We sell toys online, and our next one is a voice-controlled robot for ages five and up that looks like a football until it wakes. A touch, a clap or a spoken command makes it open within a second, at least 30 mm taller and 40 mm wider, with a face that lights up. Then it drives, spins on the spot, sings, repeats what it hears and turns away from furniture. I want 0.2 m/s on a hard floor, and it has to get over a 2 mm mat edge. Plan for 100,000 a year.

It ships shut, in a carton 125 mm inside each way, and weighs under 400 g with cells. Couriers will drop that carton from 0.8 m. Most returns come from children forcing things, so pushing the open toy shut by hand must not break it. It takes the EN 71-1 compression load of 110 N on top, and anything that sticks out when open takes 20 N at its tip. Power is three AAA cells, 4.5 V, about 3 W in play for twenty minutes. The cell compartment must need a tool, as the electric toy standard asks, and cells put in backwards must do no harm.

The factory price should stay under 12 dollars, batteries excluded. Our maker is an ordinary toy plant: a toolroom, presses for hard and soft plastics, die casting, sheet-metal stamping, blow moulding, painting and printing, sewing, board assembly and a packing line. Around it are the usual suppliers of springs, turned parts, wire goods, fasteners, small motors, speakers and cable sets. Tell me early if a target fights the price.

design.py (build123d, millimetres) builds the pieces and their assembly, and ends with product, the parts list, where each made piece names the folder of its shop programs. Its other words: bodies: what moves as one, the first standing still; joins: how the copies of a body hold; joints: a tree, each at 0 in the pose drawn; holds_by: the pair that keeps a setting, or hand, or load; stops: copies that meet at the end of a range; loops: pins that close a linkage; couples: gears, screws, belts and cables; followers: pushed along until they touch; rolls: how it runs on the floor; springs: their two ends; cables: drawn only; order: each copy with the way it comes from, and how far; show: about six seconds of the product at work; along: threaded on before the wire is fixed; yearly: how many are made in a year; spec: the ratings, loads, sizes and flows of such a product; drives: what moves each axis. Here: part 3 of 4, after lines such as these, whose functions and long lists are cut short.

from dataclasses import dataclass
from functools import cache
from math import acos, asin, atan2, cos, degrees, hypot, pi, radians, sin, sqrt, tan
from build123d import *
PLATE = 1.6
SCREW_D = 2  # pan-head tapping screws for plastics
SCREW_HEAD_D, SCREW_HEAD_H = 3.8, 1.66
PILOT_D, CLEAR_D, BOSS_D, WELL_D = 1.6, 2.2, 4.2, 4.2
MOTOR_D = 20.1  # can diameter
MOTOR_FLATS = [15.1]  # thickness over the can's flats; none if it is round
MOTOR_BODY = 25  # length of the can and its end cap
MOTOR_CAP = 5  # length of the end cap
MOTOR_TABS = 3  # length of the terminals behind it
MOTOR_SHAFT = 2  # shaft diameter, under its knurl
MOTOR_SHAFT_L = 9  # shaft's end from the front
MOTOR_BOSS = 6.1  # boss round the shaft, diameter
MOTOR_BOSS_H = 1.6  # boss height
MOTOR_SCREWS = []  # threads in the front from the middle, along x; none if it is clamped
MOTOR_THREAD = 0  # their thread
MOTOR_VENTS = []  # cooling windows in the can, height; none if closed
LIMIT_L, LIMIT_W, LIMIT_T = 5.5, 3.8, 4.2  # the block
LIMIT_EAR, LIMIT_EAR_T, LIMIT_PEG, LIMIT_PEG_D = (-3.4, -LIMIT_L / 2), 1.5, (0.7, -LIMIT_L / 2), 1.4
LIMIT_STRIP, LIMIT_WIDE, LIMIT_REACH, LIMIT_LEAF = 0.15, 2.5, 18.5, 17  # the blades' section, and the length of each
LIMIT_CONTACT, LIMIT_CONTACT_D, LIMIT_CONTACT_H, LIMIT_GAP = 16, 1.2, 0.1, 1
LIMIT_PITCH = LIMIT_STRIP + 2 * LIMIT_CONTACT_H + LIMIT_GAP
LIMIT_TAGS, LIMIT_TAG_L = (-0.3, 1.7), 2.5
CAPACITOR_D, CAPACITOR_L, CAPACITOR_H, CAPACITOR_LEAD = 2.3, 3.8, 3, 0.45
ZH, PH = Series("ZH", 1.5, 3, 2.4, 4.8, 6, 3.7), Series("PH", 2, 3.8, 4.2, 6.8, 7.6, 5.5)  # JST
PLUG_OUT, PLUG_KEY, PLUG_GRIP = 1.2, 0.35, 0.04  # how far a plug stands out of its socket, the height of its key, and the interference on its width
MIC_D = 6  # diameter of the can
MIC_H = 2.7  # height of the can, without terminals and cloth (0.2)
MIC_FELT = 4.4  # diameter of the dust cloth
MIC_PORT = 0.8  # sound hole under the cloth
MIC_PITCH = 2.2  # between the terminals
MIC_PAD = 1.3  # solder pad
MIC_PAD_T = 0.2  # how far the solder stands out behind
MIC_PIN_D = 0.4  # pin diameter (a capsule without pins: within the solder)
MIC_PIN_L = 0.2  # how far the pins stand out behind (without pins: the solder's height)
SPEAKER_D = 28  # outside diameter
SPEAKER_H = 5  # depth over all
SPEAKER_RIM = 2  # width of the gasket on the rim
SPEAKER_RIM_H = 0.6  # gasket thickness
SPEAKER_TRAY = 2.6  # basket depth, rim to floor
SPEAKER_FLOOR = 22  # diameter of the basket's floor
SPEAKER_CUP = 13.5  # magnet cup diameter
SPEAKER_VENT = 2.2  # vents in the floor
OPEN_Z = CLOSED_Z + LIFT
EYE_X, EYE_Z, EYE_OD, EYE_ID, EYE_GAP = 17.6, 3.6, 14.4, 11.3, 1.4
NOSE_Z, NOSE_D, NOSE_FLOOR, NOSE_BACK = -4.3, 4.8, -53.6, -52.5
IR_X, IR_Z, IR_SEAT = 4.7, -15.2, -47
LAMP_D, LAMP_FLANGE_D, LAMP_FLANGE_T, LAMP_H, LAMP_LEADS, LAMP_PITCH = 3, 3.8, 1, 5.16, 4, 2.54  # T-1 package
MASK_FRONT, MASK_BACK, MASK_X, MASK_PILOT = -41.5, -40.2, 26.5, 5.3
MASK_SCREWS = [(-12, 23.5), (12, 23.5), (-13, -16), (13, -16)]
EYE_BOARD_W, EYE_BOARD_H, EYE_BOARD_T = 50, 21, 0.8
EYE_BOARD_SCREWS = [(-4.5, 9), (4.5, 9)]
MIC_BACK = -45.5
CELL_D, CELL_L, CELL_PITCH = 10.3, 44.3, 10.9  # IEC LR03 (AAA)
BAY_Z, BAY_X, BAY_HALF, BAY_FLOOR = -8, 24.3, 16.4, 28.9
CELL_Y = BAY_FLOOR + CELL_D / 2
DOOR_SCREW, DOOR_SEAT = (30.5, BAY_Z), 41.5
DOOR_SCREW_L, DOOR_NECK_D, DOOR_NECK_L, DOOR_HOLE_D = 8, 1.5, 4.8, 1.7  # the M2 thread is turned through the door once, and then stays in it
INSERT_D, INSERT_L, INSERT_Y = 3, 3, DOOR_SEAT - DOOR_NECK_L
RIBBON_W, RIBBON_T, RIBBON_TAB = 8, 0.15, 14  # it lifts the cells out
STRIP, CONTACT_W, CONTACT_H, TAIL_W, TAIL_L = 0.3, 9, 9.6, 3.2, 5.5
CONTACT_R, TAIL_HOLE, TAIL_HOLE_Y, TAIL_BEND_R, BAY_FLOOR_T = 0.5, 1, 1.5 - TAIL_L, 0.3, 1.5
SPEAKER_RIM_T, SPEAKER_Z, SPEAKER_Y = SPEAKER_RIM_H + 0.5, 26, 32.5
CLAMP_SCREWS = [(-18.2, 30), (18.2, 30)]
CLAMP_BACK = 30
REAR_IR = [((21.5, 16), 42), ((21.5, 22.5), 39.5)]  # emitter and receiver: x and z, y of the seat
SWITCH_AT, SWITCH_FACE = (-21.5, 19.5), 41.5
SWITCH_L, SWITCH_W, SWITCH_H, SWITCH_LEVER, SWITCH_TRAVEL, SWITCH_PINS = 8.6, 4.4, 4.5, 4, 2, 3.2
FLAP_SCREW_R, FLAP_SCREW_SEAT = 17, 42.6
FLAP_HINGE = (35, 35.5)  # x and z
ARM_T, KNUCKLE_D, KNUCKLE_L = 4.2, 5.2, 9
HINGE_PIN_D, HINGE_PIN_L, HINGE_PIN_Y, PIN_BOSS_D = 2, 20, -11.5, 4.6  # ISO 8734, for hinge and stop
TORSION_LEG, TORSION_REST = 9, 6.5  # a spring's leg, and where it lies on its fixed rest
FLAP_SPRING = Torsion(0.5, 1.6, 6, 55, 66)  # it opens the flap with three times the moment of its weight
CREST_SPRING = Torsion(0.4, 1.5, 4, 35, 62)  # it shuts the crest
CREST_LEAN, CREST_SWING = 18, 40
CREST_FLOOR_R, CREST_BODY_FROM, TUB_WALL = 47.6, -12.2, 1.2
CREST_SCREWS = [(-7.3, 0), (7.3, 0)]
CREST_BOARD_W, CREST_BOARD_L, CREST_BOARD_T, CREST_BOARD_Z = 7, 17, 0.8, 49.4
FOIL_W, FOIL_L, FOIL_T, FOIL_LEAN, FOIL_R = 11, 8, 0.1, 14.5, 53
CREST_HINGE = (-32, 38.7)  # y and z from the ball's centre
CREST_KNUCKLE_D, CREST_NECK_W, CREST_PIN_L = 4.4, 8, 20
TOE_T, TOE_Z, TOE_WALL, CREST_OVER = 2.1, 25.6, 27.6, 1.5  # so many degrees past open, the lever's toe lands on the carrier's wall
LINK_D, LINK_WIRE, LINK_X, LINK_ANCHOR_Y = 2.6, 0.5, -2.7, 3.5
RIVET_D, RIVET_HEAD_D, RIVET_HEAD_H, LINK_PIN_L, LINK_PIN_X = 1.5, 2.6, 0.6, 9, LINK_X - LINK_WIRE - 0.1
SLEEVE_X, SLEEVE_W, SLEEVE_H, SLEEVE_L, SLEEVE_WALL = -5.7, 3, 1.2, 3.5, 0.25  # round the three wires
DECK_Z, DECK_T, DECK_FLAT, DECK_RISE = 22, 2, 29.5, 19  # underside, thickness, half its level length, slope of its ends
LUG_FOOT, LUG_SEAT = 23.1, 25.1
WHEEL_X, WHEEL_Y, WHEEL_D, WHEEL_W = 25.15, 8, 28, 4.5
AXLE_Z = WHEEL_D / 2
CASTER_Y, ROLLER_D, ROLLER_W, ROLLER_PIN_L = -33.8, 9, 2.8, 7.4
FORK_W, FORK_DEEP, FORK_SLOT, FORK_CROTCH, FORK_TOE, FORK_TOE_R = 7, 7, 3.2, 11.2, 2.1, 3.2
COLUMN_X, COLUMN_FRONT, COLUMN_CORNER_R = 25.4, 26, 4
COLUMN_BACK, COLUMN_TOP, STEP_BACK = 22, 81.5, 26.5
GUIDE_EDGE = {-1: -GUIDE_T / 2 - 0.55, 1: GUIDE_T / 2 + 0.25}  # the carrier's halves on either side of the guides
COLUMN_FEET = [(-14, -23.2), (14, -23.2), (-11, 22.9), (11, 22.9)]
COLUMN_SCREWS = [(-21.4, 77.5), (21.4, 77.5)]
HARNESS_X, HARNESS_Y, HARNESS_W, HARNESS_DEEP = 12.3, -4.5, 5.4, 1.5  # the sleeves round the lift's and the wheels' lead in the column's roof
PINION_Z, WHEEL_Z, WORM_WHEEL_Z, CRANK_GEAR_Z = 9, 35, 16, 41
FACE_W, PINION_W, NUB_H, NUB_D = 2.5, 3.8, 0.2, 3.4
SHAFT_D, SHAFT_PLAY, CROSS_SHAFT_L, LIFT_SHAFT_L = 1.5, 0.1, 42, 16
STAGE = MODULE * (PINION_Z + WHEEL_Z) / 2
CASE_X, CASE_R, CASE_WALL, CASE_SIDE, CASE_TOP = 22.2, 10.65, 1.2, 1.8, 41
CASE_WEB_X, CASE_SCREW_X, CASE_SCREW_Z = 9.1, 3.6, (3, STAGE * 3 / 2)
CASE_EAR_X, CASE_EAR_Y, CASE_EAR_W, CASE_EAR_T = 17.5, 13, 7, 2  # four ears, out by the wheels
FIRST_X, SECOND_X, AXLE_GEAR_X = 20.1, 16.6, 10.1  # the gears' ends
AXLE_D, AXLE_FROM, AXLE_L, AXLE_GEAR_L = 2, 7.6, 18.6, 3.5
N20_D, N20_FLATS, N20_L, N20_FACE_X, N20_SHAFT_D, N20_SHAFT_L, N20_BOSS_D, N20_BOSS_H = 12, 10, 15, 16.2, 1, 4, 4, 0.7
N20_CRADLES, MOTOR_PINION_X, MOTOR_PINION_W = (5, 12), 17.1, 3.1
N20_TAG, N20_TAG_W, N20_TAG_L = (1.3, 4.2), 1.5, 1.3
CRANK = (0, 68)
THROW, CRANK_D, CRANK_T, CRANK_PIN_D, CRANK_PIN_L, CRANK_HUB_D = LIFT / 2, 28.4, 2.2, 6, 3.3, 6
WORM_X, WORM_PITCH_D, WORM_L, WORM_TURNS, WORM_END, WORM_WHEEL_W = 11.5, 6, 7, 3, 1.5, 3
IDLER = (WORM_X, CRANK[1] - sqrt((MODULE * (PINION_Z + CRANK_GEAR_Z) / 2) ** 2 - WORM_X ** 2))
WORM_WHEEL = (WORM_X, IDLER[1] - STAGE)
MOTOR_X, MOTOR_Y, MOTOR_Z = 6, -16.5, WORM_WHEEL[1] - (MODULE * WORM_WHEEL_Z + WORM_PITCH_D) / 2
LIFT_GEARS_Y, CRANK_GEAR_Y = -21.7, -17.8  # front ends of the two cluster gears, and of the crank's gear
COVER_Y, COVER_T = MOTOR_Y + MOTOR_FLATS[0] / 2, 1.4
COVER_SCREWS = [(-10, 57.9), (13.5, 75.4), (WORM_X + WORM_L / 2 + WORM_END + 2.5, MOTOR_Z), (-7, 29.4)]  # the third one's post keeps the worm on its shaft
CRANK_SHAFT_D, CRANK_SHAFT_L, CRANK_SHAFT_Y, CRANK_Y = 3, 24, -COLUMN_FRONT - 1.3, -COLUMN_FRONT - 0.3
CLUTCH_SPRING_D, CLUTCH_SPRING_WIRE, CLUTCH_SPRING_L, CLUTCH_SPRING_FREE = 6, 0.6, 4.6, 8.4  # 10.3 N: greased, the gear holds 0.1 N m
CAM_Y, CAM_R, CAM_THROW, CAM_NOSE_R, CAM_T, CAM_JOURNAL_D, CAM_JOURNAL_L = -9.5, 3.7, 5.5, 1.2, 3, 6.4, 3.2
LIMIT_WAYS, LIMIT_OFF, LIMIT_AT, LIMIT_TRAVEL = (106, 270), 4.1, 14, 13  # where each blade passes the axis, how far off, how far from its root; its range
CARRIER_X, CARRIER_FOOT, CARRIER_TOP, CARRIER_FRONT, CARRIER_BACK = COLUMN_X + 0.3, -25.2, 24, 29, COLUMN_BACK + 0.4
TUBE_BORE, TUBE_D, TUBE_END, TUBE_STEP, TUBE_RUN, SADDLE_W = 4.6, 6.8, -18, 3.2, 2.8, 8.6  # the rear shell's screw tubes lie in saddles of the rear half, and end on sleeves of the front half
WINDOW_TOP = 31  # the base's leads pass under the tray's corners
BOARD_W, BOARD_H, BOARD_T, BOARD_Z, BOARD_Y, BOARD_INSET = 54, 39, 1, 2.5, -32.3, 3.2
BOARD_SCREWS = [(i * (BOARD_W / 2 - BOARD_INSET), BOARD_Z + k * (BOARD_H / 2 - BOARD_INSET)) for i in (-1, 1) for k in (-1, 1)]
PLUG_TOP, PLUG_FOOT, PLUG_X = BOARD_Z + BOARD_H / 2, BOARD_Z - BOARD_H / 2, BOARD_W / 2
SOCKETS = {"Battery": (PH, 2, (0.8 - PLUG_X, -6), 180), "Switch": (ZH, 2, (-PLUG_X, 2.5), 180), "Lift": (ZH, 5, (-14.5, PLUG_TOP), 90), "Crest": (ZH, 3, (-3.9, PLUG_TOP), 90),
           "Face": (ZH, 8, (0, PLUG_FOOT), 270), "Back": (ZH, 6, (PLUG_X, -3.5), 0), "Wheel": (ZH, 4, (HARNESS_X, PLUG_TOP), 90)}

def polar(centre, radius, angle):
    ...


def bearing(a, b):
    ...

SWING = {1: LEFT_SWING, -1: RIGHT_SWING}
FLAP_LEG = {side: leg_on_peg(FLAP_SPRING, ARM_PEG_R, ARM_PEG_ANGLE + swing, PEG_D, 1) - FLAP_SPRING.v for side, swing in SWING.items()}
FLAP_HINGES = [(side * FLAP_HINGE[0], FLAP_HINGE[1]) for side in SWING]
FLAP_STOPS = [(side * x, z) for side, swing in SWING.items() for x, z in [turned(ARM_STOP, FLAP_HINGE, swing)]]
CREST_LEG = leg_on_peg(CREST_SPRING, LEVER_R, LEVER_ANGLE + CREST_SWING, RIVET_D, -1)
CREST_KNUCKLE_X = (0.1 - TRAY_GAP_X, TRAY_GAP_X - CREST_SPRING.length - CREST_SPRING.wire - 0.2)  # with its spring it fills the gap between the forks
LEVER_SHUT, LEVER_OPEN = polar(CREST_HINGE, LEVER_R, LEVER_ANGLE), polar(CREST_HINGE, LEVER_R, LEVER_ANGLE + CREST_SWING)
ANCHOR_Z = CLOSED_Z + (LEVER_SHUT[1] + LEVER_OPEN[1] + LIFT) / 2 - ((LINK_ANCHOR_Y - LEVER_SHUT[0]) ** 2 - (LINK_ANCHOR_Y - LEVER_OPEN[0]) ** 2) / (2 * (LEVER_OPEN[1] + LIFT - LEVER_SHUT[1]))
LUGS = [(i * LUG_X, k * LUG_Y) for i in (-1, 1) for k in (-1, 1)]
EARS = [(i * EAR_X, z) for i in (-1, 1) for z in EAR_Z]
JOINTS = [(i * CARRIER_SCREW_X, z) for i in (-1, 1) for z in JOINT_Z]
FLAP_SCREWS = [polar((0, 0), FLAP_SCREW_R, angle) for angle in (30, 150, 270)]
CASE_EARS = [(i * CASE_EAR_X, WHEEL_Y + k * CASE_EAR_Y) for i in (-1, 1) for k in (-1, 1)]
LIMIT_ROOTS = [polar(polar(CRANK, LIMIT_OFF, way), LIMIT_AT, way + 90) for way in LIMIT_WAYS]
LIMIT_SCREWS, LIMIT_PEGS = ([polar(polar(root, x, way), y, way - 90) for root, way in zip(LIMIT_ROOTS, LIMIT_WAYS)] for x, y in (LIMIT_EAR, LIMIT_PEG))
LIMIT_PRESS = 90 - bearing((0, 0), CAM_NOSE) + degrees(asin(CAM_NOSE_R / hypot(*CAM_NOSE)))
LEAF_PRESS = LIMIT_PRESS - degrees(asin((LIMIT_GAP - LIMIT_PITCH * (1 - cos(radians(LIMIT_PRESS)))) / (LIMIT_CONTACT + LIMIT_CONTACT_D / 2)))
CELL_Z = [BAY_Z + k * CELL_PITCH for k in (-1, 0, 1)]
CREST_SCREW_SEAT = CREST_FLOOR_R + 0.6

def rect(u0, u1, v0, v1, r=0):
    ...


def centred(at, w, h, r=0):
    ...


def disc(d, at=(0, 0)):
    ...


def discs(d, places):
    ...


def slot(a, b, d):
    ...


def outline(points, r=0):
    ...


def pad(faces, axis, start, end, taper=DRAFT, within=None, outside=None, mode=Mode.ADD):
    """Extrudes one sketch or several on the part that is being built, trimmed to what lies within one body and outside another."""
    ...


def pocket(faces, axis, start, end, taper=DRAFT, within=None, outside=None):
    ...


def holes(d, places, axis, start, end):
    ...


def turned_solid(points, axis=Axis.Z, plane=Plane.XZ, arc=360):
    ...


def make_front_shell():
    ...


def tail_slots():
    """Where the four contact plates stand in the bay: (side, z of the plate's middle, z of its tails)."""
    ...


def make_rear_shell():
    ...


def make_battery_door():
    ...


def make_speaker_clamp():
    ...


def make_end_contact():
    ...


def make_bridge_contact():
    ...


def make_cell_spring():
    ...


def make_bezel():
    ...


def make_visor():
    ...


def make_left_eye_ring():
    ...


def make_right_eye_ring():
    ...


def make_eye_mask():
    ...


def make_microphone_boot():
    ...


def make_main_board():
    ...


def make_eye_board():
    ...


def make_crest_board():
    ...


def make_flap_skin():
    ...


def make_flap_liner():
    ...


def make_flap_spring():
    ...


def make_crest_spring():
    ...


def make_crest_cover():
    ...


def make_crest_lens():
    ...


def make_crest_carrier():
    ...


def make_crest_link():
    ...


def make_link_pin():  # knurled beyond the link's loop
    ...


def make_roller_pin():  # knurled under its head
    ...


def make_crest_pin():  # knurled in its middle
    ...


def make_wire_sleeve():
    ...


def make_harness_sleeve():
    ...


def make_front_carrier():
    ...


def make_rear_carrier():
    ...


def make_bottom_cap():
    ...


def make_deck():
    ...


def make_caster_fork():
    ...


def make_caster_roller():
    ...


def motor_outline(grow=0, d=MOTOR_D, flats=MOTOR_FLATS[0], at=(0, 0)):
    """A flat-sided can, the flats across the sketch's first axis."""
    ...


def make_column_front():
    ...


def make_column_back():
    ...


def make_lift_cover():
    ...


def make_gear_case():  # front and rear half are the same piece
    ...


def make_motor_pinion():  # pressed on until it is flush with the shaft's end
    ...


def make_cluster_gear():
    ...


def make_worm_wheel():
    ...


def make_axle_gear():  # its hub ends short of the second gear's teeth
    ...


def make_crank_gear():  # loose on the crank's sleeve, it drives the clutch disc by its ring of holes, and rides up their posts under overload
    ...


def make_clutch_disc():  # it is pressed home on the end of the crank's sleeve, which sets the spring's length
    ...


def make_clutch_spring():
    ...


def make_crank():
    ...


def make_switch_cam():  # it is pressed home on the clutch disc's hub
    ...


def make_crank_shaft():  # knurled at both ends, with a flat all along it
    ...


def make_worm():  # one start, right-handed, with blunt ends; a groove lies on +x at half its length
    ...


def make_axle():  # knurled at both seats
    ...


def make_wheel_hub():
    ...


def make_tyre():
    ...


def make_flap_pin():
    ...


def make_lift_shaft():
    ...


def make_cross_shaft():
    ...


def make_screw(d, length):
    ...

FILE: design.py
def make_door_screw():
    r, neck = SCREW_D / 2, DOOR_NECK_D / 2
    with BuildPart() as screw:
        add(turned_solid([(0, -DOOR_SCREW_L), (neck, -DOOR_SCREW_L), (r, 0.25 - DOOR_SCREW_L), (r, -DOOR_NECK_L), (neck, -DOOR_NECK_L), (neck, 0),
                          (SCREW_HEAD_D / 2, 0), (SCREW_HEAD_D / 2, 0.9), (1.3, SCREW_HEAD_H), (0, SCREW_HEAD_H)]))
        pocket([centred((0, 0), SCREW_D, 0.45), centred((0, 0), 0.45, SCREW_D)], "Z", SCREW_HEAD_H, 0.6, 0)
    return screw.part


def make_insert():
    with BuildPart() as insert:
        pad(disc(INSERT_D), "Z", 0, -INSERT_L, 0)
        holes(SCREW_D, [(0, 0)], "Z", 0, -INSERT_L)
    return insert.part


def make_ribbon():
    """Glued to the bay's floor at its lower end, it runs under the cells, up the wall and back over them."""
    low, high, floor, over = BAY_Z - BAY_HALF + 0.5, BAY_Z + BAY_HALF - 0.05, BAY_FLOOR - RIBBON_T, CELL_Y + CELL_D / 2 + 0.1
    path = [(floor, low), (floor, high), (over + RIBBON_T, high), (over + RIBBON_T, high - RIBBON_TAB), (over, high - RIBBON_TAB), (over, high - RIBBON_T), (BAY_FLOOR, high - RIBBON_T), (BAY_FLOOR, low)]
    with BuildPart() as ribbon:
        pad(outline(path), "X", -RIBBON_W / 2, RIBBON_W / 2, 0)
    return ribbon.part


def plug_section(series, poles, grip=0):
    """A plug from its end, the board at z = 0; its key lies on top."""
    half, low = (series.width(poles) - grip) / 2, 0.5
    top = low + series.thick
    return outline([(-half, low), (half, low), (half, top), (0.6, top), (0.6, top + PLUG_KEY), (-0.6, top + PLUG_KEY), (-0.6, top), (-half, top)])


def pole_row(series, poles):
    return [((k - (poles - 1) / 2) * series.pitch, 0.5 + series.thick / 2) for k in range(poles)]


def make_socket(series, poles, *_):
    """Its mouth lies at y = 0 and faces +y."""
    half = series.width(poles) / 2 + (series.deep - series.length) * 0.6
    with BuildPart() as socket:
        pad(rect(-half, half, 0, series.high), "Y", 0, -series.deep, 0)
        pocket(plug_section(series, poles, PLUG_GRIP), "Y", 0, PLUG_OUT - series.length, 0)  # its friction lock grips the plug
        pad([rect(x - 0.25, x + 0.25, 0, 0.3) for x, _ in pole_row(series, poles)], "Y", -series.deep, -series.deep - 0.8, 0)  # solder tails
    return socket.part


def make_plug(series, poles, *_):
    half = series.width(poles) / 2 + 0.5
    with BuildPart() as plug:
        pad(plug_section(series, poles), "Y", PLUG_OUT - series.length, PLUG_OUT, 0)
        pad(rect(-half, half, 0.5, 0.5 + series.thick), "Y", PLUG_OUT - 0.6, PLUG_OUT, 0)  # the flange that a finger pushes and pulls
    return plug.part


def make_wheel_capacitor():
    """With radial leads; it stands on a wheel motor's tags, in that motor's coordinates."""
    (x, y), z = N20_TAG, -N20_L - N20_TAG_L / 2
    foot = N20_D / 2 + 0.3
    with BuildPart() as capacitor:
        pad(centred((0, z), CAPACITOR_L, CAPACITOR_D, 1), "Y", foot, foot + CAPACITOR_H, 0)
        pad(discs(CAPACITOR_LEAD, [(i * x, z) for i in (-1, 1)]), "Y", y + N20_TAG_W / 2, foot, 0)
    return capacitor.part


def make_lift_capacitor():
    """With axial leads; it lies between the lift motor's tags, in that motor's coordinates."""
    at, reach = (0, 0.3 - MOTOR_BODY - MOTOR_TABS), MOTOR_D * 0.33 - 0.2
    with BuildPart() as capacitor:
        pad(disc(CAPACITOR_D, at), "X", -CAPACITOR_L / 2, CAPACITOR_L / 2, 0)
        fillet(capacitor.edges().filter_by(GeomType.CIRCLE), 0.6)
        pad(disc(CAPACITOR_LEAD, at), "X", -reach, reach, 0)
    return capacitor.part


def make_cell():
    r, nub = CELL_D / 2, 1.2
    with BuildPart() as cell:
        add(turned_solid([(0, 0), (r - 0.4, 0), (r, 0.5), (r, CELL_L - nub - 0.5), (r - 0.4, CELL_L - nub), (1.85, CELL_L - nub), (1.85, CELL_L), (0, CELL_L)]))
    return cell.part


def make_lamp():
    with BuildPart() as lamp:
        pad(disc(LAMP_D), "Z", 0, LAMP_H, 0)
        fillet(lamp.edges().group_by(Axis.Z)[-1], LAMP_D / 2 - 0.05)
        pad(disc(LAMP_FLANGE_D), "Z", 0, LAMP_FLANGE_T, 0)
        pad([centred((i * LAMP_PITCH / 2, 0), 0.5, 0.5) for i in (-1, 1)], "Z", 0, -LAMP_LEADS, 0)
    return lamp.part


def motor_helper(width, top, length):
    with BuildSketch(Plane.XY.offset(top)) as outline:
        Circle(width / 2)
        for flats in MOTOR_FLATS:
            Rectangle(width + 1, flats + width - MOTOR_D, mode=Mode.INTERSECT)
    return extrude(outline.sketch, -length)


def make_motor_motor():
    top = Align.CENTER, Align.CENTER, Align.MAX
    with BuildPart() as motor:
        add(motor_helper(MOTOR_D, 0, MOTOR_BODY - MOTOR_CAP))
        fillet(motor.faces().sort_by(Axis.Z)[-1].edges(), 0.9)  # the can is drawn from sheet
        add(motor_helper(MOTOR_D - 1, MOTOR_CAP - MOTOR_BODY, MOTOR_CAP))  # plastic end cap
        Cylinder(MOTOR_BOSS / 2, MOTOR_BOSS_H, align=(Align.CENTER, Align.CENTER, Align.MIN))
        Cylinder(MOTOR_SHAFT / 2 + 0.02, 2 * MOTOR_BOSS_H + 2, mode=Mode.SUBTRACT)
        with Locations((0, 0, -MOTOR_BODY)):
            Cylinder(MOTOR_BOSS / 2, MOTOR_TABS / 2, align=top)  # rear bearing
        with Locations((-MOTOR_D * 0.33, 0, -MOTOR_BODY), (MOTOR_D * 0.33, 0, -MOTOR_BODY)):
            Box(0.4, MOTOR_D * 0.1, MOTOR_TABS, align=top)  # terminals
        for x in MOTOR_SCREWS:
            with Locations((x, 0, 0)):
                Cylinder(MOTOR_THREAD / 2, 6, mode=Mode.SUBTRACT)
        for high in MOTOR_VENTS:
            with Locations((0, MOTOR_D / 2, -high), (0, -MOTOR_D / 2, -high)):
                Box(MOTOR_D * 0.35, 4, high, mode=Mode.SUBTRACT)
    return motor.part


def make_motor_shaft():
    with BuildPart() as shaft:
        with Locations((0, 0, -MOTOR_BOSS_H - 0.9)):
            Cylinder(MOTOR_SHAFT / 2, MOTOR_SHAFT_L + MOTOR_BOSS_H + 0.9, align=(Align.CENTER, Align.CENTER, Align.MIN))
        chamfer(shaft.edges().group_by(Axis.Z)[-1], 0.2)
    return shaft.part


def make_limit_case():
    with BuildPart() as case:
        pad(centred(LIMIT_PEG, LIMIT_W, LIMIT_L, 0.3), "Z", 0, LIMIT_T, 0)
        pad(slot(LIMIT_EAR, (LIMIT_PEG[0] - 1, LIMIT_PEG[1]), BOSS_D + 0.2), "Z", 0, LIMIT_EAR_T, 0)
        holes(CLEAR_D, [LIMIT_EAR], "Z", 0, LIMIT_EAR_T)
        pad(disc(LIMIT_PEG_D, LIMIT_PEG), "Z", 0, -1.2, 0)
        holes(0.56, [(0, 0), (LIMIT_PITCH, 0)], "Z", LIMIT_EAR_T - 0.05, LIMIT_EAR_T + LIMIT_WIDE + 0.05)  # where the blades leave it
    return case.part


def blade(length, contact_from, contact_to):
    low, high = LIMIT_EAR_T, LIMIT_EAR_T + LIMIT_WIDE
    with BuildPart() as strip:
        pad([disc(0.5), rect(0, LIMIT_STRIP, 0, length)], "Z", low, high, 0)
        pad(disc(LIMIT_CONTACT_D, (LIMIT_CONTACT, (low + high) / 2)), "X", contact_from, contact_to, 0)
    return strip.part


def make_limit_lever():
    return blade(LIMIT_REACH, LIMIT_STRIP, LIMIT_STRIP + LIMIT_CONTACT_H)


def make_limit_leaf():
    return blade(LIMIT_LEAF, 0, -LIMIT_CONTACT_H)


def make_limit_terminals():
    with BuildPart() as tags:
        pad([centred((x, -LIMIT_L - LIMIT_TAG_L / 2), 2 * LIMIT_STRIP, LIMIT_TAG_L) for x in LIMIT_TAGS], "Z", LIMIT_EAR_T, LIMIT_EAR_T + LIMIT_WIDE, 0)
    return tags.part


def make_mic_can():
    with BuildPart() as can:
        Cylinder(MIC_D / 2, MIC_H, align=(Align.CENTER, Align.CENTER, Align.MIN))
        fillet(can.edges().group_by(Axis.Z)[-1], 0.25)
        fillet(can.edges().group_by(Axis.Z)[0], 0.15)  # the edge is rolled over the board
        Cylinder(MIC_D / 2 - 0.6, 0.2, align=(Align.CENTER, Align.CENTER, Align.MIN), mode=Mode.SUBTRACT)
        with Locations((0, 0, 0.2)):
            Cylinder(MIC_D / 2 - 0.2, MIC_H - 0.4, align=(Align.CENTER, Align.CENTER, Align.MIN), mode=Mode.SUBTRACT)
        with Locations((0, 0, MIC_H)):
            Cylinder(MIC_PORT / 2, 1, mode=Mode.SUBTRACT)
    return can.part


def make_mic_cloth():
    with BuildPart() as cloth:
        with Locations((0, 0, MIC_H)):
            Cylinder(MIC_FELT / 2, 0.2, align=(Align.CENTER, Align.CENTER, Align.MIN))
    return cloth.part


def make_mic_board():
    with BuildPart() as board:
        with Locations((0, 0, 0.2)):
            Cylinder(MIC_D / 2 - 0.2, 0.4, align=(Align.CENTER, Align.CENTER, Align.MIN))
    return board.part


def make_mic_terminals():
    with BuildPart() as terminals:
        with Locations((-MIC_PITCH / 2, 0, 0.2), (MIC_PITCH / 2, 0, 0.2)):
            Cylinder(MIC_PAD / 2, MIC_PAD_T + 0.2, align=(Align.CENTER, Align.CENTER, Align.MAX))
            Cylinder(MIC_PIN_D / 2, MIC_PIN_L + 0.2, align=(Align.CENTER, Align.CENTER, Align.MAX))
        with Locations((MIC_PITCH / 2, 0, 0.2)):  # the track that joins ground to the can
            Box(MIC_D / 2 - 0.6 - MIC_PITCH / 2, MIC_PAD / 2, 0.05, align=(Align.MIN, Align.CENTER, Align.MAX))
    return terminals.part


def make_speaker_basket():
    a, b, g = SPEAKER_D / 2 - SPEAKER_RIM - 0.8, SPEAKER_FLOOR / 2, -SPEAKER_RIM_H
    with BuildPart() as basket:
        with BuildSketch(Plane.XZ):  # 0.5 mm sheet, pressed to a tray with a flat rim
            with BuildLine():
                Polyline((0, -SPEAKER_TRAY), (b, -SPEAKER_TRAY), (a, g), (SPEAKER_D / 2, g), (SPEAKER_D / 2, g - 0.5), (a + 0.5, g - 0.5), (b + 0.4, -SPEAKER_TRAY - 0.5), (0, -SPEAKER_TRAY - 0.5), close=True)
            make_face()
        revolve(axis=Axis.Z)
        with PolarLocations((SPEAKER_CUP + SPEAKER_FLOOR) / 4, 6):
            Cylinder(SPEAKER_VENT / 2, 100, mode=Mode.SUBTRACT)
        with Locations((0, 0, -SPEAKER_H)):
            Cylinder(SPEAKER_CUP / 2, SPEAKER_H - SPEAKER_TRAY, align=(Align.CENTER, Align.CENTER, Align.MIN))  # the magnet in its cup
        fillet(basket.edges().group_by(Axis.Z)[0], 0.5)
    return basket.part


def make_speaker_cone():
    a, g, c = SPEAKER_D / 2 - SPEAKER_RIM, -SPEAKER_RIM_H, SPEAKER_CUP * 0.36
    roll, low = 0.07 * SPEAKER_D, -SPEAKER_TRAY + 0.6
    with BuildPart() as cone:
        with BuildSketch(Plane.XZ):  # rim, roll, cone and dome: one curve drawn twice, 0.25 mm apart
            with BuildLine():
                for up in (0, 0.25):
                    Line((a - 0.02, g + up), (a - 0.8, g + up))
                    ThreePointArc((a - 0.8, g + up), (a - 0.8 - roll / 2, g + up + 0.1 * roll), (a - 0.8 - roll, g + up))
                    Line((a - 0.8 - roll, g + up), (c, low + up))
                    ThreePointArc((c, low + up), (c / 2, low + up + 0.19 * c), (0, low + up + 0.25 * c))
                Line((a - 0.02, g), (a - 0.02, g + 0.25))
                Line((0, low + 0.25 * c), (0, low + 0.25 * c + 0.25))
            make_face()
        revolve(axis=Axis.Z)
    return cone.part


def make_speaker_gasket():
    with BuildPart() as gasket:
        Cylinder(SPEAKER_D / 2, SPEAKER_RIM_H, align=(Align.CENTER, Align.CENTER, Align.MAX))
        Cylinder(SPEAKER_D / 2 - SPEAKER_RIM, SPEAKER_RIM_H, align=(Align.CENTER, Align.CENTER, Align.MAX), mode=Mode.SUBTRACT)
    return gasket.part


def make_speaker_terminals():
    wide = (SPEAKER_FLOOR - SPEAKER_CUP) / 2 - 0.6
    with BuildPart() as terminals:
        with Locations((0, -(SPEAKER_FLOOR + SPEAKER_CUP) / 4, -SPEAKER_TRAY - 0.5)):
            Box(SPEAKER_CUP * 0.38, wide, 0.6, align=(Align.CENTER, Align.CENTER, Align.MAX))
        with Locations((-SPEAKER_CUP * 0.1, -(SPEAKER_FLOOR + SPEAKER_CUP) / 4, -SPEAKER_TRAY - 1.1), (SPEAKER_CUP * 0.1, -(SPEAKER_FLOOR + SPEAKER_CUP) / 4, -SPEAKER_TRAY - 1.1)):
            Cylinder(min(wide, SPEAKER_CUP * 0.2) * 0.4, 0.2, align=(Align.CENTER, Align.CENTER, Align.MAX))  # solder
    return terminals.part


def make_wheel_motor():
    with BuildPart() as motor:
        pad(motor_outline(0, N20_D, N20_FLATS), "Z", 0, -N20_L, 0)
        fillet(motor.faces().sort_by(Axis.Z)[-1].edges(), 0.4)
        pad(disc(N20_BOSS_D), "Z", -N20_L - 0.6, N20_BOSS_H, 0)
        holes(N20_SHAFT_D + 0.04, [(0, 0)], "Z", -4.1, N20_BOSS_H)
        pad([centred((i * N20_TAG[0], N20_TAG[1]), 0.3, N20_TAG_W) for i in (-1, 1)], "Z", -N20_L, -N20_L - N20_TAG_L, 0)
    return motor.part


def make_wheel_rotor():
    with BuildPart() as shaft:
        pad(disc(N20_SHAFT_D), "Z", -4, N20_SHAFT_L, 0)
        chamfer(shaft.edges().group_by(Axis.Z)[-1], 0.15)
    return shaft.part


def make_power_switch():
    with BuildPart() as body:
        pad(centred((0, 0), SWITCH_L - 0.4, SWITCH_W - 0.4), "Z", 0, SWITCH_H, 0)
        pad(centred((0, 0), SWITCH_L, SWITCH_W), "Z", 0.8, SWITCH_H, 0)
        pocket(centred((0, 0), 2.2 + SWITCH_TRAVEL, 1.7), "Z", SWITCH_H - 1, SWITCH_H, 0)
        pad([centred((k * SWITCH_TRAVEL, 0), 0.6, 0.4) for k in (-1, 0, 1)], "Z", 0, -SWITCH_PINS, 0)
    return body.part


def make_switch_lever():
    with BuildPart() as lever:
        pad(centred((-SWITCH_TRAVEL / 2, 0), 2, 1.5), "Z", SWITCH_H - 0.95, SWITCH_H + SWITCH_LEVER, 0)
    return lever.part


def make_touch_foil():
    with BuildPart() as foil:
        pad(centred((0, 0), FOIL_W, FOIL_L, 1), "Z", 0, -FOIL_T, 0)
    return foil.part


# ================================================================ where the copies stand, with the ball open
X, Y, Z = Vector(1, 0, 0), Vector(0, 1, 0), Vector(0, 0, 1)


def seat(at, z_dir, x_dir=None):
    return Location(Plane(at, x_dir or (X if abs(z_dir.X) < 0.5 else Z), z_dir))


def along_y(places, y, way, base=Location()):
    return [base * seat((x, y, z), Y * way) for x, z in places]


def upright(places, z, way):
    return [seat((x, y, z), Z * way) for x, y in places]


def heading(angle, first=X):
    return first * cos(radians(angle)) + Z * sin(radians(angle))


def meshed(tooth, line, teeth, mate):
    """The angle of a tooth of the mating gear, which lies in the direction of line."""
    return line + 180 + 180 / mate - (tooth - line) * teeth / mate


SHELL = Pos(0, 0, OPEN_Z)
FLAP = {side: SHELL * Rot(0, 0, 90 - 90 * side) * Pos(FLAP_HINGE[0], 0, FLAP_HINGE[1]) * Rot(0, -swing, 0) * Pos(-FLAP_HINGE[0], 0, -FLAP_HINGE[1]) for side, swing in SWING.items()}
CREST = SHELL * Pos(0, *CREST_HINGE) * Rot(CREST_SWING, 0, 0) * Pos(0, -CREST_HINGE[0], -CREST_HINGE[1]) * Rot(CREST_LEAN, 0, 0)
SLEEVE = CREST * seat((SLEEVE_X, CREST_BODY_FROM - 0.5, CREST_FLOOR_R + 3), Y)
LEVER_EYE, ANCHOR = Vector(0, LEVER_OPEN[0], OPEN_Z + LEVER_OPEN[1]), Vector(0, LINK_ANCHOR_Y, ANCHOR_Z)
CREST_PIN = Vector(0, CREST_HINGE[0], OPEN_Z + CREST_HINGE[1])
FLAP_PIN = {side: Vector(side * FLAP_HINGE[0], 0, OPEN_Z + FLAP_HINGE[1]) for side in SWING}
SPRING_Y = -KNUCKLE_L / 2 - 0.1 - FLAP_SPRING.wire / 2
FLAP_COIL = {1: seat(FLAP_PIN[1] + Y * SPRING_Y, -Y, heading(FLAP_LEG[1])), -1: seat(FLAP_PIN[-1] + Y * (SPRING_Y - FLAP_SPRING.length), Y, heading(FLAP_LEG[-1], -X))}
CREST_COIL = seat(CREST_PIN + X * (CREST_KNUCKLE_X[1] + 0.1 + CREST_SPRING.wire / 2), X, heading(CREST_LEG, Y))
CRANK_AXIS, IDLER_AXIS, WORM_WHEEL_AXIS = (Vector(x, 0, z) for x, z in (CRANK, IDLER, WORM_WHEEL))
IDLER_TOOTH = meshed(90, bearing(CRANK, IDLER), CRANK_GEAR_Z, PINION_Z)
WORM_WHEEL_TOOTH = meshed(IDLER_TOOTH, -90, WHEEL_Z, PINION_Z)
LIFT_MOTOR = seat((MOTOR_X, MOTOR_Y, MOTOR_Z), X)
LIMIT = [seat((x, COVER_Y + COVER_T, z), Y, heading(way)) for (x, z), way in zip(LIMIT_ROOTS, LIMIT_WAYS)]
LEAF = [place * Pos(LIMIT_PITCH, 0) for place in LIMIT]
WHEEL_MOTOR = [seat((i * N20_FACE_X, WHEEL_Y, AXLE_Z + 3 * STAGE), X * i, Y) for i in (1, -1)]  # the left one's tags lie above the axis, the right one's below
SWITCH = SHELL * seat((SWITCH_AT[0], SWITCH_FACE - SWITCH_H, SWITCH_AT[1]), Y, Z)
SPEAKER = SHELL * seat((0, SPEAKER_Y, SPEAKER_Z), Y, -X)
MICROPHONE = SHELL * seat((0, MIC_BACK - 0.1, NOSE_Z), -Y)
LAMPS = [SHELL * seat((-IR_X, IR_SEAT + LAMP_FLANGE_T, IR_Z), -Y), SHELL * seat((REAR_IR[0][0][0], REAR_IR[0][1] - LAMP_FLANGE_T, REAR_IR[0][0][1]), Y),
         SHELL * seat((IR_X, IR_SEAT + LAMP_FLANGE_T, IR_Z), -Y), SHELL * seat((REAR_IR[1][0][0], REAR_IR[1][1] - LAMP_FLANGE_T, REAR_IR[1][0][1]), Y)]
CONTACTS = [SHELL * seat((i * (BAY_X - STRIP), BAY_FLOOR, z), X * i, -Z * i) for i, z, _ in tail_slots()]
CELL_WAY = list(zip((-1, 1, -1), CELL_Z))  # where each cell's plus points
MAIN_BOARD = SHELL * seat((0, BOARD_Y, BOARD_Z), -Y)
SOCKET = {name: SHELL * seat((x, BOARD_Y - BOARD_T, z), -Y, heading(way - 90)) for name, (_, _, (x, z), way) in SOCKETS.items()}
EYE_BOARD = SHELL * seat((0, MASK_BACK + EYE_BOARD_T, EYE_Z), -Y)
CREST_BOARD = CREST * Pos(0, 0.5, CREST_BOARD_Z)
FOIL = CREST * Rot(-FOIL_LEAN, 0, 0) * Pos(0, 0, FOIL_R)


def on_axle(x, stage=0, way=1):
    return [seat((i * x, WHEEL_Y, AXLE_Z + stage * STAGE), X * i * way) for i in (1, -1)]


# Each set of screws: its kind and places.
SCREW_SIZES = {"Long screw": (SCREW_D, 8), "Screw": (SCREW_D, 6), "Short screw": (SCREW_D, 5), "Shell screw": (SCREW_D, 20)}
SCREWS = {
    "gear case": ("Long screw", [seat((k * -CASE_SCREW_X, WHEEL_Y + k * PLATE, AXLE_Z + z), Y * k) for k in (1, -1) for z in CASE_SCREW_Z]),
    "column": ("Long screw", along_y(COLUMN_SCREWS, PLATE, 1)),
    "column feet": ("Long screw", upright(COLUMN_FEET, DECK_Z, -1)),
    "carrier": ("Long screw", along_y(JOINTS, 2 * GUIDE_EDGE[1], 1, SHELL)),
    "speaker": ("Long screw", along_y(CLAMP_SCREWS, CLAMP_BACK, -1, SHELL)),
    "case ears": ("Screw", upright(CASE_EARS, DECK_Z - CASE_EAR_T, -1)),
    "lift cover": ("Screw", along_y(COVER_SCREWS, COVER_Y + COVER_T, 1)),
    "cap": ("Screw", upright(LUGS, LUG_SEAT, 1)),
    "mask": ("Screw", along_y(MASK_SCREWS, MASK_BACK, 1, SHELL)),
    "eye board": ("Screw", along_y(EYE_BOARD_SCREWS, MASK_BACK + EYE_BOARD_T, 1, SHELL)),
    "main board": ("Screw", along_y(BOARD_SCREWS, BOARD_Y - BOARD_T, -1, SHELL)),
    "left flap": ("Screw", [FLAP[1] * seat((FLAP_SCREW_SEAT, y, z), -X) for y, z in FLAP_SCREWS]),
    "right flap": ("Screw", [FLAP[-1] * seat((FLAP_SCREW_SEAT, y, z), -X) for y, z in FLAP_SCREWS]),
    "crest": ("Short screw", [CREST * place for place in upright(CREST_SCREWS, CREST_SCREW_SEAT, -1)]),
    "switches": ("Short screw", along_y(LIMIT_SCREWS, COVER_Y + COVER_T + LIMIT_EAR_T, 1)),
    "shells": ("Shell screw", along_y(EARS, TUBE_END + PLATE, 1, SHELL)),
}


def screw_places(kind):
    return [(name, place) for name, (its_kind, places) in SCREWS.items() if its_kind == kind for place in places]


def screws(*sets):
    return [f"{kind}-{n + 1}" for kind in SCREW_SIZES for n, (name, _) in enumerate(screw_places(kind)) if name in sets]


if __name__ == "__main__":
    assembly = Compound(children=[
        Location() * make_bottom_cap(),  # Bottom cap-1
        Location() * make_deck(),  # Deck-1
        Location() * make_column_front(),  # Column front-1
        Location() * make_column_back(),  # Column back-1
        *[Pos(i * HARNESS_X, HARNESS_Y, COLUMN_TOP + 1 - SLEEVE_L) * make_harness_sleeve() for i in (-1, 1)],  # Harness sleeve
        Pos(0, CASTER_Y, 0) * make_caster_fork(),  # Caster fork-1
        seat((0, CASTER_Y, ROLLER_D / 2), X) * make_caster_roller(),  # Caster roller-1
        seat((FORK_W / 2, CASTER_Y, ROLLER_D / 2), X) * make_roller_pin(),  # Roller pin-1
        *[seat(at + X * LINK_PIN_X, -X) * make_link_pin() for at in (LEVER_EYE, ANCHOR)],  # Link pin
        *[Pos(0, WHEEL_Y, AXLE_Z) * Rot(0, 0, turn) * make_gear_case() for turn in (180, 0)],  # Gear case
        *[place * make_wheel_motor() for place in WHEEL_MOTOR],  # Wheel motor
        *[place * make_wheel_rotor() for place in WHEEL_MOTOR],  # Wheel motor shaft
        *[place * make_wheel_capacitor() for place in WHEEL_MOTOR],  # Wheel capacitor
        *[place * make_motor_pinion() for place in on_axle(MOTOR_PINION_X, 3)],  # Motor pinion
        *[place * make_cluster_gear() for place in on_axle(FIRST_X, 2, -1) + on_axle(SECOND_X, 1, -1)],  # Cluster gear
        *[on_axle(CROSS_SHAFT_L / 2, stage, -1)[0] * make_cross_shaft() for stage in (2, 1)],  # Cross shaft
        *[place * make_axle_gear() for place in on_axle(AXLE_GEAR_X)],  # Axle gear
        *[place * make_axle() for place in on_axle(AXLE_FROM)],  # Axle
        *[place * make_wheel_hub() for place in on_axle(WHEEL_X)],  # Wheel hub
        *[place * make_tyre() for place in on_axle(WHEEL_X)],  # Tyre
        LIFT_MOTOR * make_motor_motor(),  # Lift motor-1
        LIFT_MOTOR * make_motor_shaft(),  # Lift motor shaft-1
        LIFT_MOTOR * make_lift_capacitor(),  # Lift capacitor-1
        seat((WORM_X, MOTOR_Y, MOTOR_Z), X) * Rot(0, 0, -(WORM_WHEEL_TOOTH + 90) * WORM_WHEEL_Z) * make_worm(),  # Worm-1
        seat(WORM_WHEEL_AXIS + Y * (LIFT_GEARS_Y + NUB_H + WORM_WHEEL_W + PINION_W), -Y, heading(WORM_WHEEL_TOOTH)) * make_worm_wheel(),  # Worm wheel-1
        seat(IDLER_AXIS + Y * LIFT_GEARS_Y, Y, heading(IDLER_TOOTH)) * make_cluster_gear(),  # Cluster gear-5
        *[place * make_lift_shaft() for place in along_y([IDLER, WORM_WHEEL], PLATE - COLUMN_FRONT - 0.1, 1)],  # Lift shaft
        seat(CRANK_AXIS + Y * CRANK_GEAR_Y, Y, Z) * make_crank_gear(),  # Crank gear-1
        seat(CRANK_AXIS + Y * (CRANK_GEAR_Y + FACE_W), Y, Z) * make_clutch_disc(),  # Clutch disc-1
        seat(CRANK_AXIS + Y * (CRANK_GEAR_Y - CLUTCH_SPRING_L), Y, Z) * make_clutch_spring(),  # Clutch spring-1
        seat(CRANK_AXIS + Y * CAM_Y, Y, Z) * make_switch_cam(),  # Switch cam-1
        seat(CRANK_AXIS + Y * CRANK_Y, Y, Z) * make_crank(),  # Crank-1
        seat(CRANK_AXIS + Y * CRANK_SHAFT_Y, Y, Z) * make_crank_shaft(),  # Crank shaft-1
        Location() * make_lift_cover(),  # Lift cover-1

        *[place * make_limit_case() for place in LIMIT],  # Limit switch
        *[place * make_limit_terminals() for place in LIMIT],  # Limit switch terminals
        *[place * Rot(0, 0, -press) * make_limit_lever() for place, press in zip(LIMIT, (LIMIT_PRESS, 0))],  # Limit switch lever
        *[place * Rot(0, 0, -press) * make_limit_leaf() for place, press in zip(LEAF, (LEAF_PRESS, 0))],  # Limit switch leaf
        SHELL * make_front_carrier(),  # Front carrier-1
        SHELL * make_rear_carrier(),  # Rear carrier-1
        SHELL * make_front_shell(),  # Front shell-1
        SHELL * make_rear_shell(),  # Rear shell-1
        SHELL * make_bezel(),  # Bezel-1
        SHELL * make_visor(),  # Visor-1
        SHELL * make_left_eye_ring(),  # Left eye ring-1
        SHELL * make_right_eye_ring(),  # Right eye ring-1
        SHELL * make_eye_mask(),  # Eye mask-1
        SHELL * seat((0, MIC_BACK, NOSE_Z), -Y) * make_microphone_boot(),  # Microphone boot-1
        MICROPHONE * make_mic_can(),  # Microphone-1
        MICROPHONE * make_mic_cloth(),  # Microphone cloth-1
        MICROPHONE * make_mic_board(),  # Microphone board-1
        MICROPHONE * make_mic_terminals(),  # Microphone terminals-1
        EYE_BOARD * make_eye_board(),  # Eye board-1
        MAIN_BOARD * make_main_board(),  # Main board-1
        SOCKET["Battery"] * make_socket(*SOCKETS["Battery"]),  # Battery socket-1
        SOCKET["Battery"] * make_plug(*SOCKETS["Battery"]),  # Battery plug-1
        SOCKET["Switch"] * make_socket(*SOCKETS["Switch"]),  # Switch socket-1
        SOCKET["Switch"] * make_plug(*SOCKETS["Switch"]),  # Switch plug-1
        SOCKET["Lift"] * make_socket(*SOCKETS["Lift"]),  # Lift socket-1
        SOCKET["Lift"] * make_plug(*SOCKETS["Lift"]),  # Lift plug-1
        SOCKET["Wheel"] * make_socket(*SOCKETS["Wheel"]),  # Wheel socket-1
        SOCKET["Wheel"] * make_plug(*SOCKETS["Wheel"]),  # Wheel plug-1
        SOCKET["Crest"] * make_socket(*SOCKETS["Crest"]),  # Crest socket-1
        SOCKET["Crest"] * make_plug(*SOCKETS["Crest"]),  # Crest plug-1
        SOCKET["Face"] * make_socket(*SOCKETS["Face"]),  # Face socket-1
        SOCKET["Face"] * make_plug(*SOCKETS["Face"]),  # Face plug-1
        SOCKET["Back"] * make_socket(*SOCKETS["Back"]),  # Back socket-1
        SOCKET["Back"] * make_plug(*SOCKETS["Back"]),  # Back plug-1
        *[place * make_lamp() for place in LAMPS[:2]],  # Infrared emitter
        *[place * make_lamp() for place in LAMPS[2:]],  # Infrared receiver
        SPEAKER * make_speaker_basket(),  # Speaker-1
        SPEAKER * make_speaker_cone(),  # Speaker cone-1
        SPEAKER * make_speaker_gasket(),  # Speaker gasket-1
        SPEAKER * make_speaker_terminals(),  # Speaker terminals-1
        SHELL * make_speaker_clamp(),  # Speaker clamp-1
        SWITCH * make_power_switch(),  # Power switch-1
        SWITCH * make_switch_lever(),  # Power switch lever-1
        *[place * make_end_contact() for place in CONTACTS[:2]],  # End contact
        *[place * make_bridge_contact() for place in CONTACTS[2:]],  # Bridge contact
        *[SHELL * seat((-i * (BAY_X - STRIP), CELL_Y, z), X * i) * make_cell_spring() for i, z in CELL_WAY],  # Cell spring
        *[SHELL * seat((i * (BAY_X - STRIP - CELL_L), CELL_Y, z), X * i) * make_cell() for i, z in CELL_WAY],  # Cell
        SHELL * make_battery_door(),  # Battery door-1
        along_y([DOOR_SCREW], DOOR_SEAT, 1, SHELL)[0] * make_door_screw(),  # Door screw-1
        along_y([DOOR_SCREW], INSERT_Y, 1, SHELL)[0] * make_insert(),  # Door insert-1
        SHELL * make_ribbon(),  # Cell ribbon-1
        *[FLAP[side] * make_flap_skin() for side in (1, -1)],  # Flap skin
        *[FLAP[side] * make_flap_liner() for side in (1, -1)],  # Flap liner
        *[place * make_flap_pin() for place in along_y(FLAP_HINGES + FLAP_STOPS, HINGE_PIN_Y, 1, SHELL)],  # Flap pin
        seat(CREST_PIN - X * (CREST_PIN_L / 2), X) * make_crest_pin(),  # Crest pin-1
        *[FLAP_COIL[side] * make_flap_spring() for side in (1, -1)],  # Flap spring
        CREST_COIL * make_crest_spring(),  # Crest spring-1
        CREST * make_crest_cover(),  # Crest cover-1
        CREST * make_crest_lens(),  # Crest lens-1
        CREST * make_crest_carrier(),  # Crest carrier-1
        CREST_BOARD * make_crest_board(),  # Crest board-1
        FOIL * make_touch_foil(),  # Touch foil-1
        SLEEVE * make_wire_sleeve(),  # Wire sleeve-1
        seat(LEVER_EYE + X * LINK_X, X, ANCHOR - LEVER_EYE) * make_crest_link(),  # Crest link-1
        *[place * make_screw(*SCREW_SIZES["Long screw"]) for _, place in screw_places("Long screw")],  # Long screw
        *[place * make_screw(*SCREW_SIZES["Screw"]) for _, place in screw_places("Screw")],  # Screw
        *[place * make_screw(*SCREW_SIZES["Short screw"]) for _, place in screw_places("Short screw")],  # Short screw
        *[place * make_screw(*SCREW_SIZES["Shell screw"]) for _, place in screw_places("Shell screw")],  # Shell screw
    ])


# ================================================================ product
def made(name, material, finish, **more):
    return {name: {"folder": name.lower().replace(" ", "_"), "material": material, "finish": finish, **more}}


def bought(name, unit, material, finish, grams, **more):
    return {name: {"bought": unit, "material": material, "finish": finish, "grams": grams, **more}}


def copies(name, *numbers):
    return [f"{name}-{n}" for n in numbers]


def put(names, way=None, travel=30, **more):
    return {"put": names if isinstance(names, list) else [names], **({"from": way, "travel": travel} if way else {}), **more}


def hinge(name, on, at, axis, **more):
    return {"name": name, "type": "hinge", "on": on, "moves": name, "at": at, "axis": axis, **more}


def torsion(copy, size, place, first, second):
    """A torsion spring from the body under its first leg to the body under its second."""
    last = polar(polar((0, 0), size.r, size.v + 90), TORSION_LEG, size.v)
    return {"copy": copy, "from": [first, (place * Pos(TORSION_LEG, -size.r)).position], "to": [second, (place * Pos(*last, size.length)).position]}


WHITE, BLACK, TEAL, GLOW, NATURAL = "white plastic", "black plastic", "#7fc4c4 plastic", "#28a8f0 plastic", "#ece8dc plastic"
POM, WIRE_STEEL = "acetal (POM)", "cold-heading steel C10C"
WHEEL_MOTOR_UNIT = "small brushed DC motor N20, 4.5 V, 11000 rpm, 0.45 A stalled, knurled shaft"
LIFT_MOTOR_UNIT = "small brushed DC motor 130, 6 V, 12500 rpm, knurled shaft"
LIMIT_UNIT = "leaf switch, normally open, blades 18.5 x 2.5, contact gap 1, 16 V 0.5 A"
SWITCH_UNIT = "slide switch SPDT, 8.6 x 4.4, 2 mm travel, lever 4"
SPEAKER_UNIT = "small loudspeaker 28 x 5, 8 ohm, 0.5 W"
MICROPHONE_UNIT = "electret microphone capsule 6 x 2.7, solder pads, -42 dB"
SPEAKER_PARTS = ["Speaker-1", "Speaker cone-1", "Speaker gasket-1", "Speaker terminals-1"]
MICROPHONE_PARTS = ["Microphone-1", "Microphone cloth-1", "Microphone board-1", "Microphone terminals-1"]
SIDES = [("left", 1, 1), ("right", 2, -1)]
CRANK_PIN = CRANK_AXIS + Z * THROW - Y * (CARRIER_FRONT + 1.5)

SUPPLY_WIRE, WIRE, FINE_WIRE = 1, 0.8, 0.6  # AWG 26, 28 and 32
PLUG_Y, LANE = BOARD_Y - BOARD_T - 0.5 - ZH.thick / 2, 0.95  # the wires' plane in front of the board, and their pitch in a sleeve
SERVICE_X, SERVICE_Z = 21, -23  # the face's lead lies in a loop under the board, so that it is plugged with the front shell held off
EYE_PADS = [(x, EYE_Z - EYE_BOARD_H / 2 + 2) for x in (-10.5, -12.5, -14.5, -16.5)]  # sound, ground, plus, lamps
CREST_PADS, FOIL_PAD = [(x, 2 - CREST_BOARD_L / 2) for x in (-1.8, 0, 1.8)], (0, CREST_BOARD_L / 2 - 2)
CHANNEL_X, BEHIND_Y = 31.5, (CARRIER_BACK + PLATE + BAY_FLOOR - BAY_FLOOR_T) / 2  # the ways past the carrier, and between it and the cell bay


def in_ball(x, y, z, way):
    return ["shell", Vector(x, y, OPEN_Z + z), Vector(way).normalized()]


def in_base(x, y, z, way):
    return ["base", Vector(x, y, z), Vector(way).normalized()]


def on(body, place, point, way):
    at = (place * Pos(*point)).position
    return [body, at, ((place * Pos(Vector(point) + Vector(way))).position - at).normalized()]


def wire(d, colour, *stations):
    return {"d": d, "finish": f"{colour} plastic", "through": list(stations)}


def pole(name, k):
    """Where a wire leaves its plug."""
    x, z = pole_row(*SOCKETS[name][:2])[k]
    return on("shell", SOCKET[name], (x, PLUG_OUT, z), Y)


def base_wire(name, k, colour, *inside):
    """From its plug in under the tray's corner, in a slack bow to its sleeve in the column's roof, and on inside."""
    _, poles, (x, _), _ = SOCKETS[name]
    lane = HARNESS_X * x / abs(x) + (k - (poles - 1) / 2) * LANE
    return wire(WIRE, colour, pole(name, k), in_ball(lane, -CARRIER_FRONT - 0.8, WINDOW_TOP - 3, Y),
                in_base(lane, HARNESS_Y, COLUMN_TOP + 1, -Z), in_base(lane, HARNESS_Y, COLUMN_TOP + 1 - SLEEVE_L, -Z), in_base(lane, HARNESS_Y + 2.8, COLUMN_TOP - SLEEVE_L - 1.8, Y), *inside)


def lift_wires():
    tab_x, tab_z = MOTOR_X - MOTOR_BODY - MOTOR_TABS + 0.6, MOTOR_D * 0.33
    opened, shut = ([on("base", place, (x, -LIMIT_L - LIMIT_TAG_L + 0.8, LIMIT_EAR_T + LIMIT_WIDE), -Z) for x in LIMIT_TAGS] for place in LIMIT)
    return [
        *[base_wire("Lift", k, colour, in_base(-19, 5 + k, 69 - k, (-0.4, 0, -1)), in_base(tab_x - 0.6, 0, 60 - 2 * k, (0, -1, -0.5)), in_base(tab_x - 0.6, COVER_Y - 2, 57 - 4 * k, (0, -1, -1)),
                    in_base(tab_x, MOTOR_Y + 1, MOTOR_Z + i * tab_z, -Y)) for k, (i, colour) in enumerate(((1, "red"), (-1, "black")))],
        *[base_wire("Lift", 2 + k, colour, in_base(-17 + k, 2.5 + k, 71 - 2 * k, (-1, 0, -1)), opened[1 - k]) for k, colour in enumerate(("white", "grey"))],
        base_wire("Lift", 4, "yellow", in_base(8, 3, 70, (1, 0, -0.4)), shut[0]),
        wire(WIRE, "grey", [*opened[0][:2], Y], in_base(0, 2, 61, X), shut[1]),  # the two switches share their ground
    ]


def wheel_wires():
    """Down through the gear case's notch; the right motor's pair runs on between the two cans."""
    axis, notch, (tag_y, tag_z) = AXLE_Z + 3 * STAGE, AXLE_Z + CASE_TOP, N20_TAG

    def way(i, j):
        x, tag = i * (N20_FACE_X - N20_L - N20_TAG_L / 2), axis + i * tag_z
        down = [in_base(6 + i, WHEEL_Y + j * tag_y, 70, (-0.5, 0, -1)), in_base(2.4 * i, WHEEL_Y + j * tag_y, notch + 1, -Z), in_base(2.4 * i, WHEEL_Y + j * tag_y, notch - 1.3, (-0.5 * i, 0.3 * j, -1))]
        between = [in_base(x, WHEEL_Y + j * 2.7, axis + 2, -Z), in_base(x, WHEEL_Y + j * 2.7, axis - 1.5, -Z)] * (i < 0)
        return *down, *between, in_base(x, WHEEL_Y + j * (tag_y + 0.5), tag + 0.3, (0, -0.3 * j, -1))

    return [base_wire("Wheel", k, colour, *way(i, j)) for k, (i, j, colour) in enumerate(((-1, -1, "red"), (-1, 1, "black"), (1, -1, "red"), (1, 1, "black")))]


def crest_wires():
    hy, hz = CREST_HINGE
    lanes = [SLEEVE_X + 0.8 * k for k in (-1, 0, 1)]
    return [*[wire(FINE_WIRE, colour, pole("Crest", k), in_ball(lane + 0.2, hy + 1, TOE_WALL + 1.6, (0, 1, 0.9)), in_ball(lane, hy + 4.2, hz - 1.5, Z),
                   *[on("crest", SLEEVE, (lane - SLEEVE_X, 0, along), Z) for along in (0, SLEEVE_L)], on("crest", CREST_BOARD, (x, y, CREST_BOARD_T + 0.3), (1, 0.8, 0)))
              for k, (lane, (x, y), colour) in enumerate(zip(lanes, CREST_PADS, ("red", "blue", "white")))],
            wire(FINE_WIRE, "white", on("crest", CREST_BOARD, (*FOIL_PAD, CREST_BOARD_T + 0.3), Y), on("crest", FOIL, (0, 0, -FOIL_T - 0.3), Y))]


def lead(lamp, i):
    return on("shell", lamp, (i * LAMP_PITCH / 2, 0, -LAMP_LEADS), Z)


def face_wires():
    def loop(k):
        """Out along the service loop and back."""
        z, y = SERVICE_Z + (k - 3.5) * 0.6, PLUG_Y + 0.5
        return pole("Face", k), in_ball(pole("Face", k)[1].X - 3, y, z, -X), in_ball(-SERVICE_X, y - 2, z, -Y), in_ball(4 - SERVICE_X, y - 4.2, z, X)

    pad_y = MASK_BACK + EYE_BOARD_T
    lamps = [(lamp, i) for lamp in LAMPS[::2] for i in (-1, 1)]
    return [*[wire(FINE_WIRE, colour, *loop(7 - k), in_ball(x, PLUG_Y - 2.4, PLUG_FOOT - 1, Z), in_ball(x, PLUG_Y - 1.9, z - 2.4, Z), in_ball(x, pad_y, z, -Y))
              for k, ((x, z), colour) in enumerate(zip(EYE_PADS, ("white", "black", "red", "blue")))],
            *[wire(FINE_WIRE, colour, *loop(3 - k), in_ball(lead(lamp, i)[1].X, PLUG_Y - 4.2, IR_Z - 3, Z), lead(lamp, i))
              for k, ((lamp, i), colour) in enumerate(zip(lamps, ("red", "black", "yellow", "black")))],
            *[wire(FINE_WIRE, colour, in_ball(i * MIC_PITCH / 2, MASK_BACK, NOSE_Z, -Y), on("shell", MICROPHONE, (i * MIC_PITCH / 2, 0, -MIC_PAD_T), Z)) for i, colour in ((-1, "red"), (1, "black"))]]


def side_wire(d, colour, name, k, lane_z, *behind):
    """From a plug at the board's side edge, back along the carrier and in behind it."""
    start = pole(name, k)
    i, z = round(start[2].X), start[1].Z - OPEN_Z
    return wire(d, colour, start, in_ball(i * (CHANNEL_X + 1), PLUG_Y + 5, z, Y), in_ball(i * CHANNEL_X, 4, z * 0.6 - 2, Y),
                in_ball(i * CHANNEL_X, BEHIND_Y - 4, lane_z, Y), in_ball(i * (CHANNEL_X - 4), BEHIND_Y, lane_z, -X * i), *behind)


def back_wires():
    tail_x, tail_y, pin_y = BAY_X - 2.4, BAY_FLOOR - BAY_FLOOR_T - TAIL_BEND_R - STRIP, SWITCH_FACE - SWITCH_H - SWITCH_PINS
    ends = [lead(LAMPS[3], 1), lead(LAMPS[3], -1), lead(LAMPS[1], 1), lead(LAMPS[1], -1)]
    ends += [on("shell", SPEAKER, (i * SPEAKER_CUP * 0.1, -(SPEAKER_FLOOR + SPEAKER_CUP) / 4, -SPEAKER_TRAY - 1.3), Z) for i in (-1, 1)]
    return [side_wire(SUPPLY_WIRE, "red", "Battery", 1, CELL_Z[2], in_ball(-tail_x, tail_y, CELL_Z[2], (1, 1, 0))),
            side_wire(SUPPLY_WIRE, "black", "Battery", 0, BAY_Z + CELL_PITCH / 2, in_ball(tail_x - 6, BEHIND_Y, CELL_Z[0], X), in_ball(tail_x, tail_y, CELL_Z[0], (1, 1, 0))),
            *[side_wire(FINE_WIRE, "orange", "Switch", k, 6.5 + k, in_ball(SWITCH_AT[0] - k, BEHIND_Y, 13, Z), in_ball(SWITCH_AT[0], pin_y, SWITCH_AT[1] + (k - 1) * SWITCH_TRAVEL, Y)) for k in (0, 1)],
            *[side_wire(FINE_WIRE, colour, "Back", k, 8.5 - 0.7 * k, in_ball(end[1].X, BEHIND_Y - 0.4, 13, Z), end)
              for k, (end, colour) in enumerate(zip(ends, ("black", "yellow", "black", "red", "white", "white")))]]


product = {
    "name": "Football voice robot",
    "yearly": 100000,
    "pieces": {
        **made("Front shell", "ABS", WHITE), **made("Rear shell", "ABS", WHITE), **made("Battery door", "ABS", WHITE), **made("Bottom cap", "ABS", WHITE),
        **made("Flap skin", "ABS", WHITE), **made("Flap liner", "ABS", BLACK),
        **made("Bezel", "ABS", TEAL), **made("Visor", "PC", "#1c1c1e plastic"), **made("Left eye ring", "PC", GLOW), **made("Right eye ring", "PC", GLOW),
        **made("Eye mask", "ABS", BLACK), **made("Microphone boot", "silicone", "black rubber"), **made("Speaker clamp", "ABS", BLACK),
        **made("Crest cover", "ABS", TEAL), **made("Crest lens", "PC", GLOW), **made("Crest carrier", "ABS", BLACK),
        **made("Front carrier", "ABS", BLACK), **made("Rear carrier", "ABS", BLACK),
        **made("Deck", "ABS", BLACK), **made("Column front", "ABS", BLACK), **made("Column back", "ABS", BLACK), **made("Lift cover", "ABS", BLACK),
        **made("Gear case", "ABS", BLACK), **made("Caster fork", "ABS", BLACK), **made("Caster roller", POM, BLACK),
        **made("Wheel hub", "ABS", BLACK), **made("Tyre", "TPE", "black rubber"),
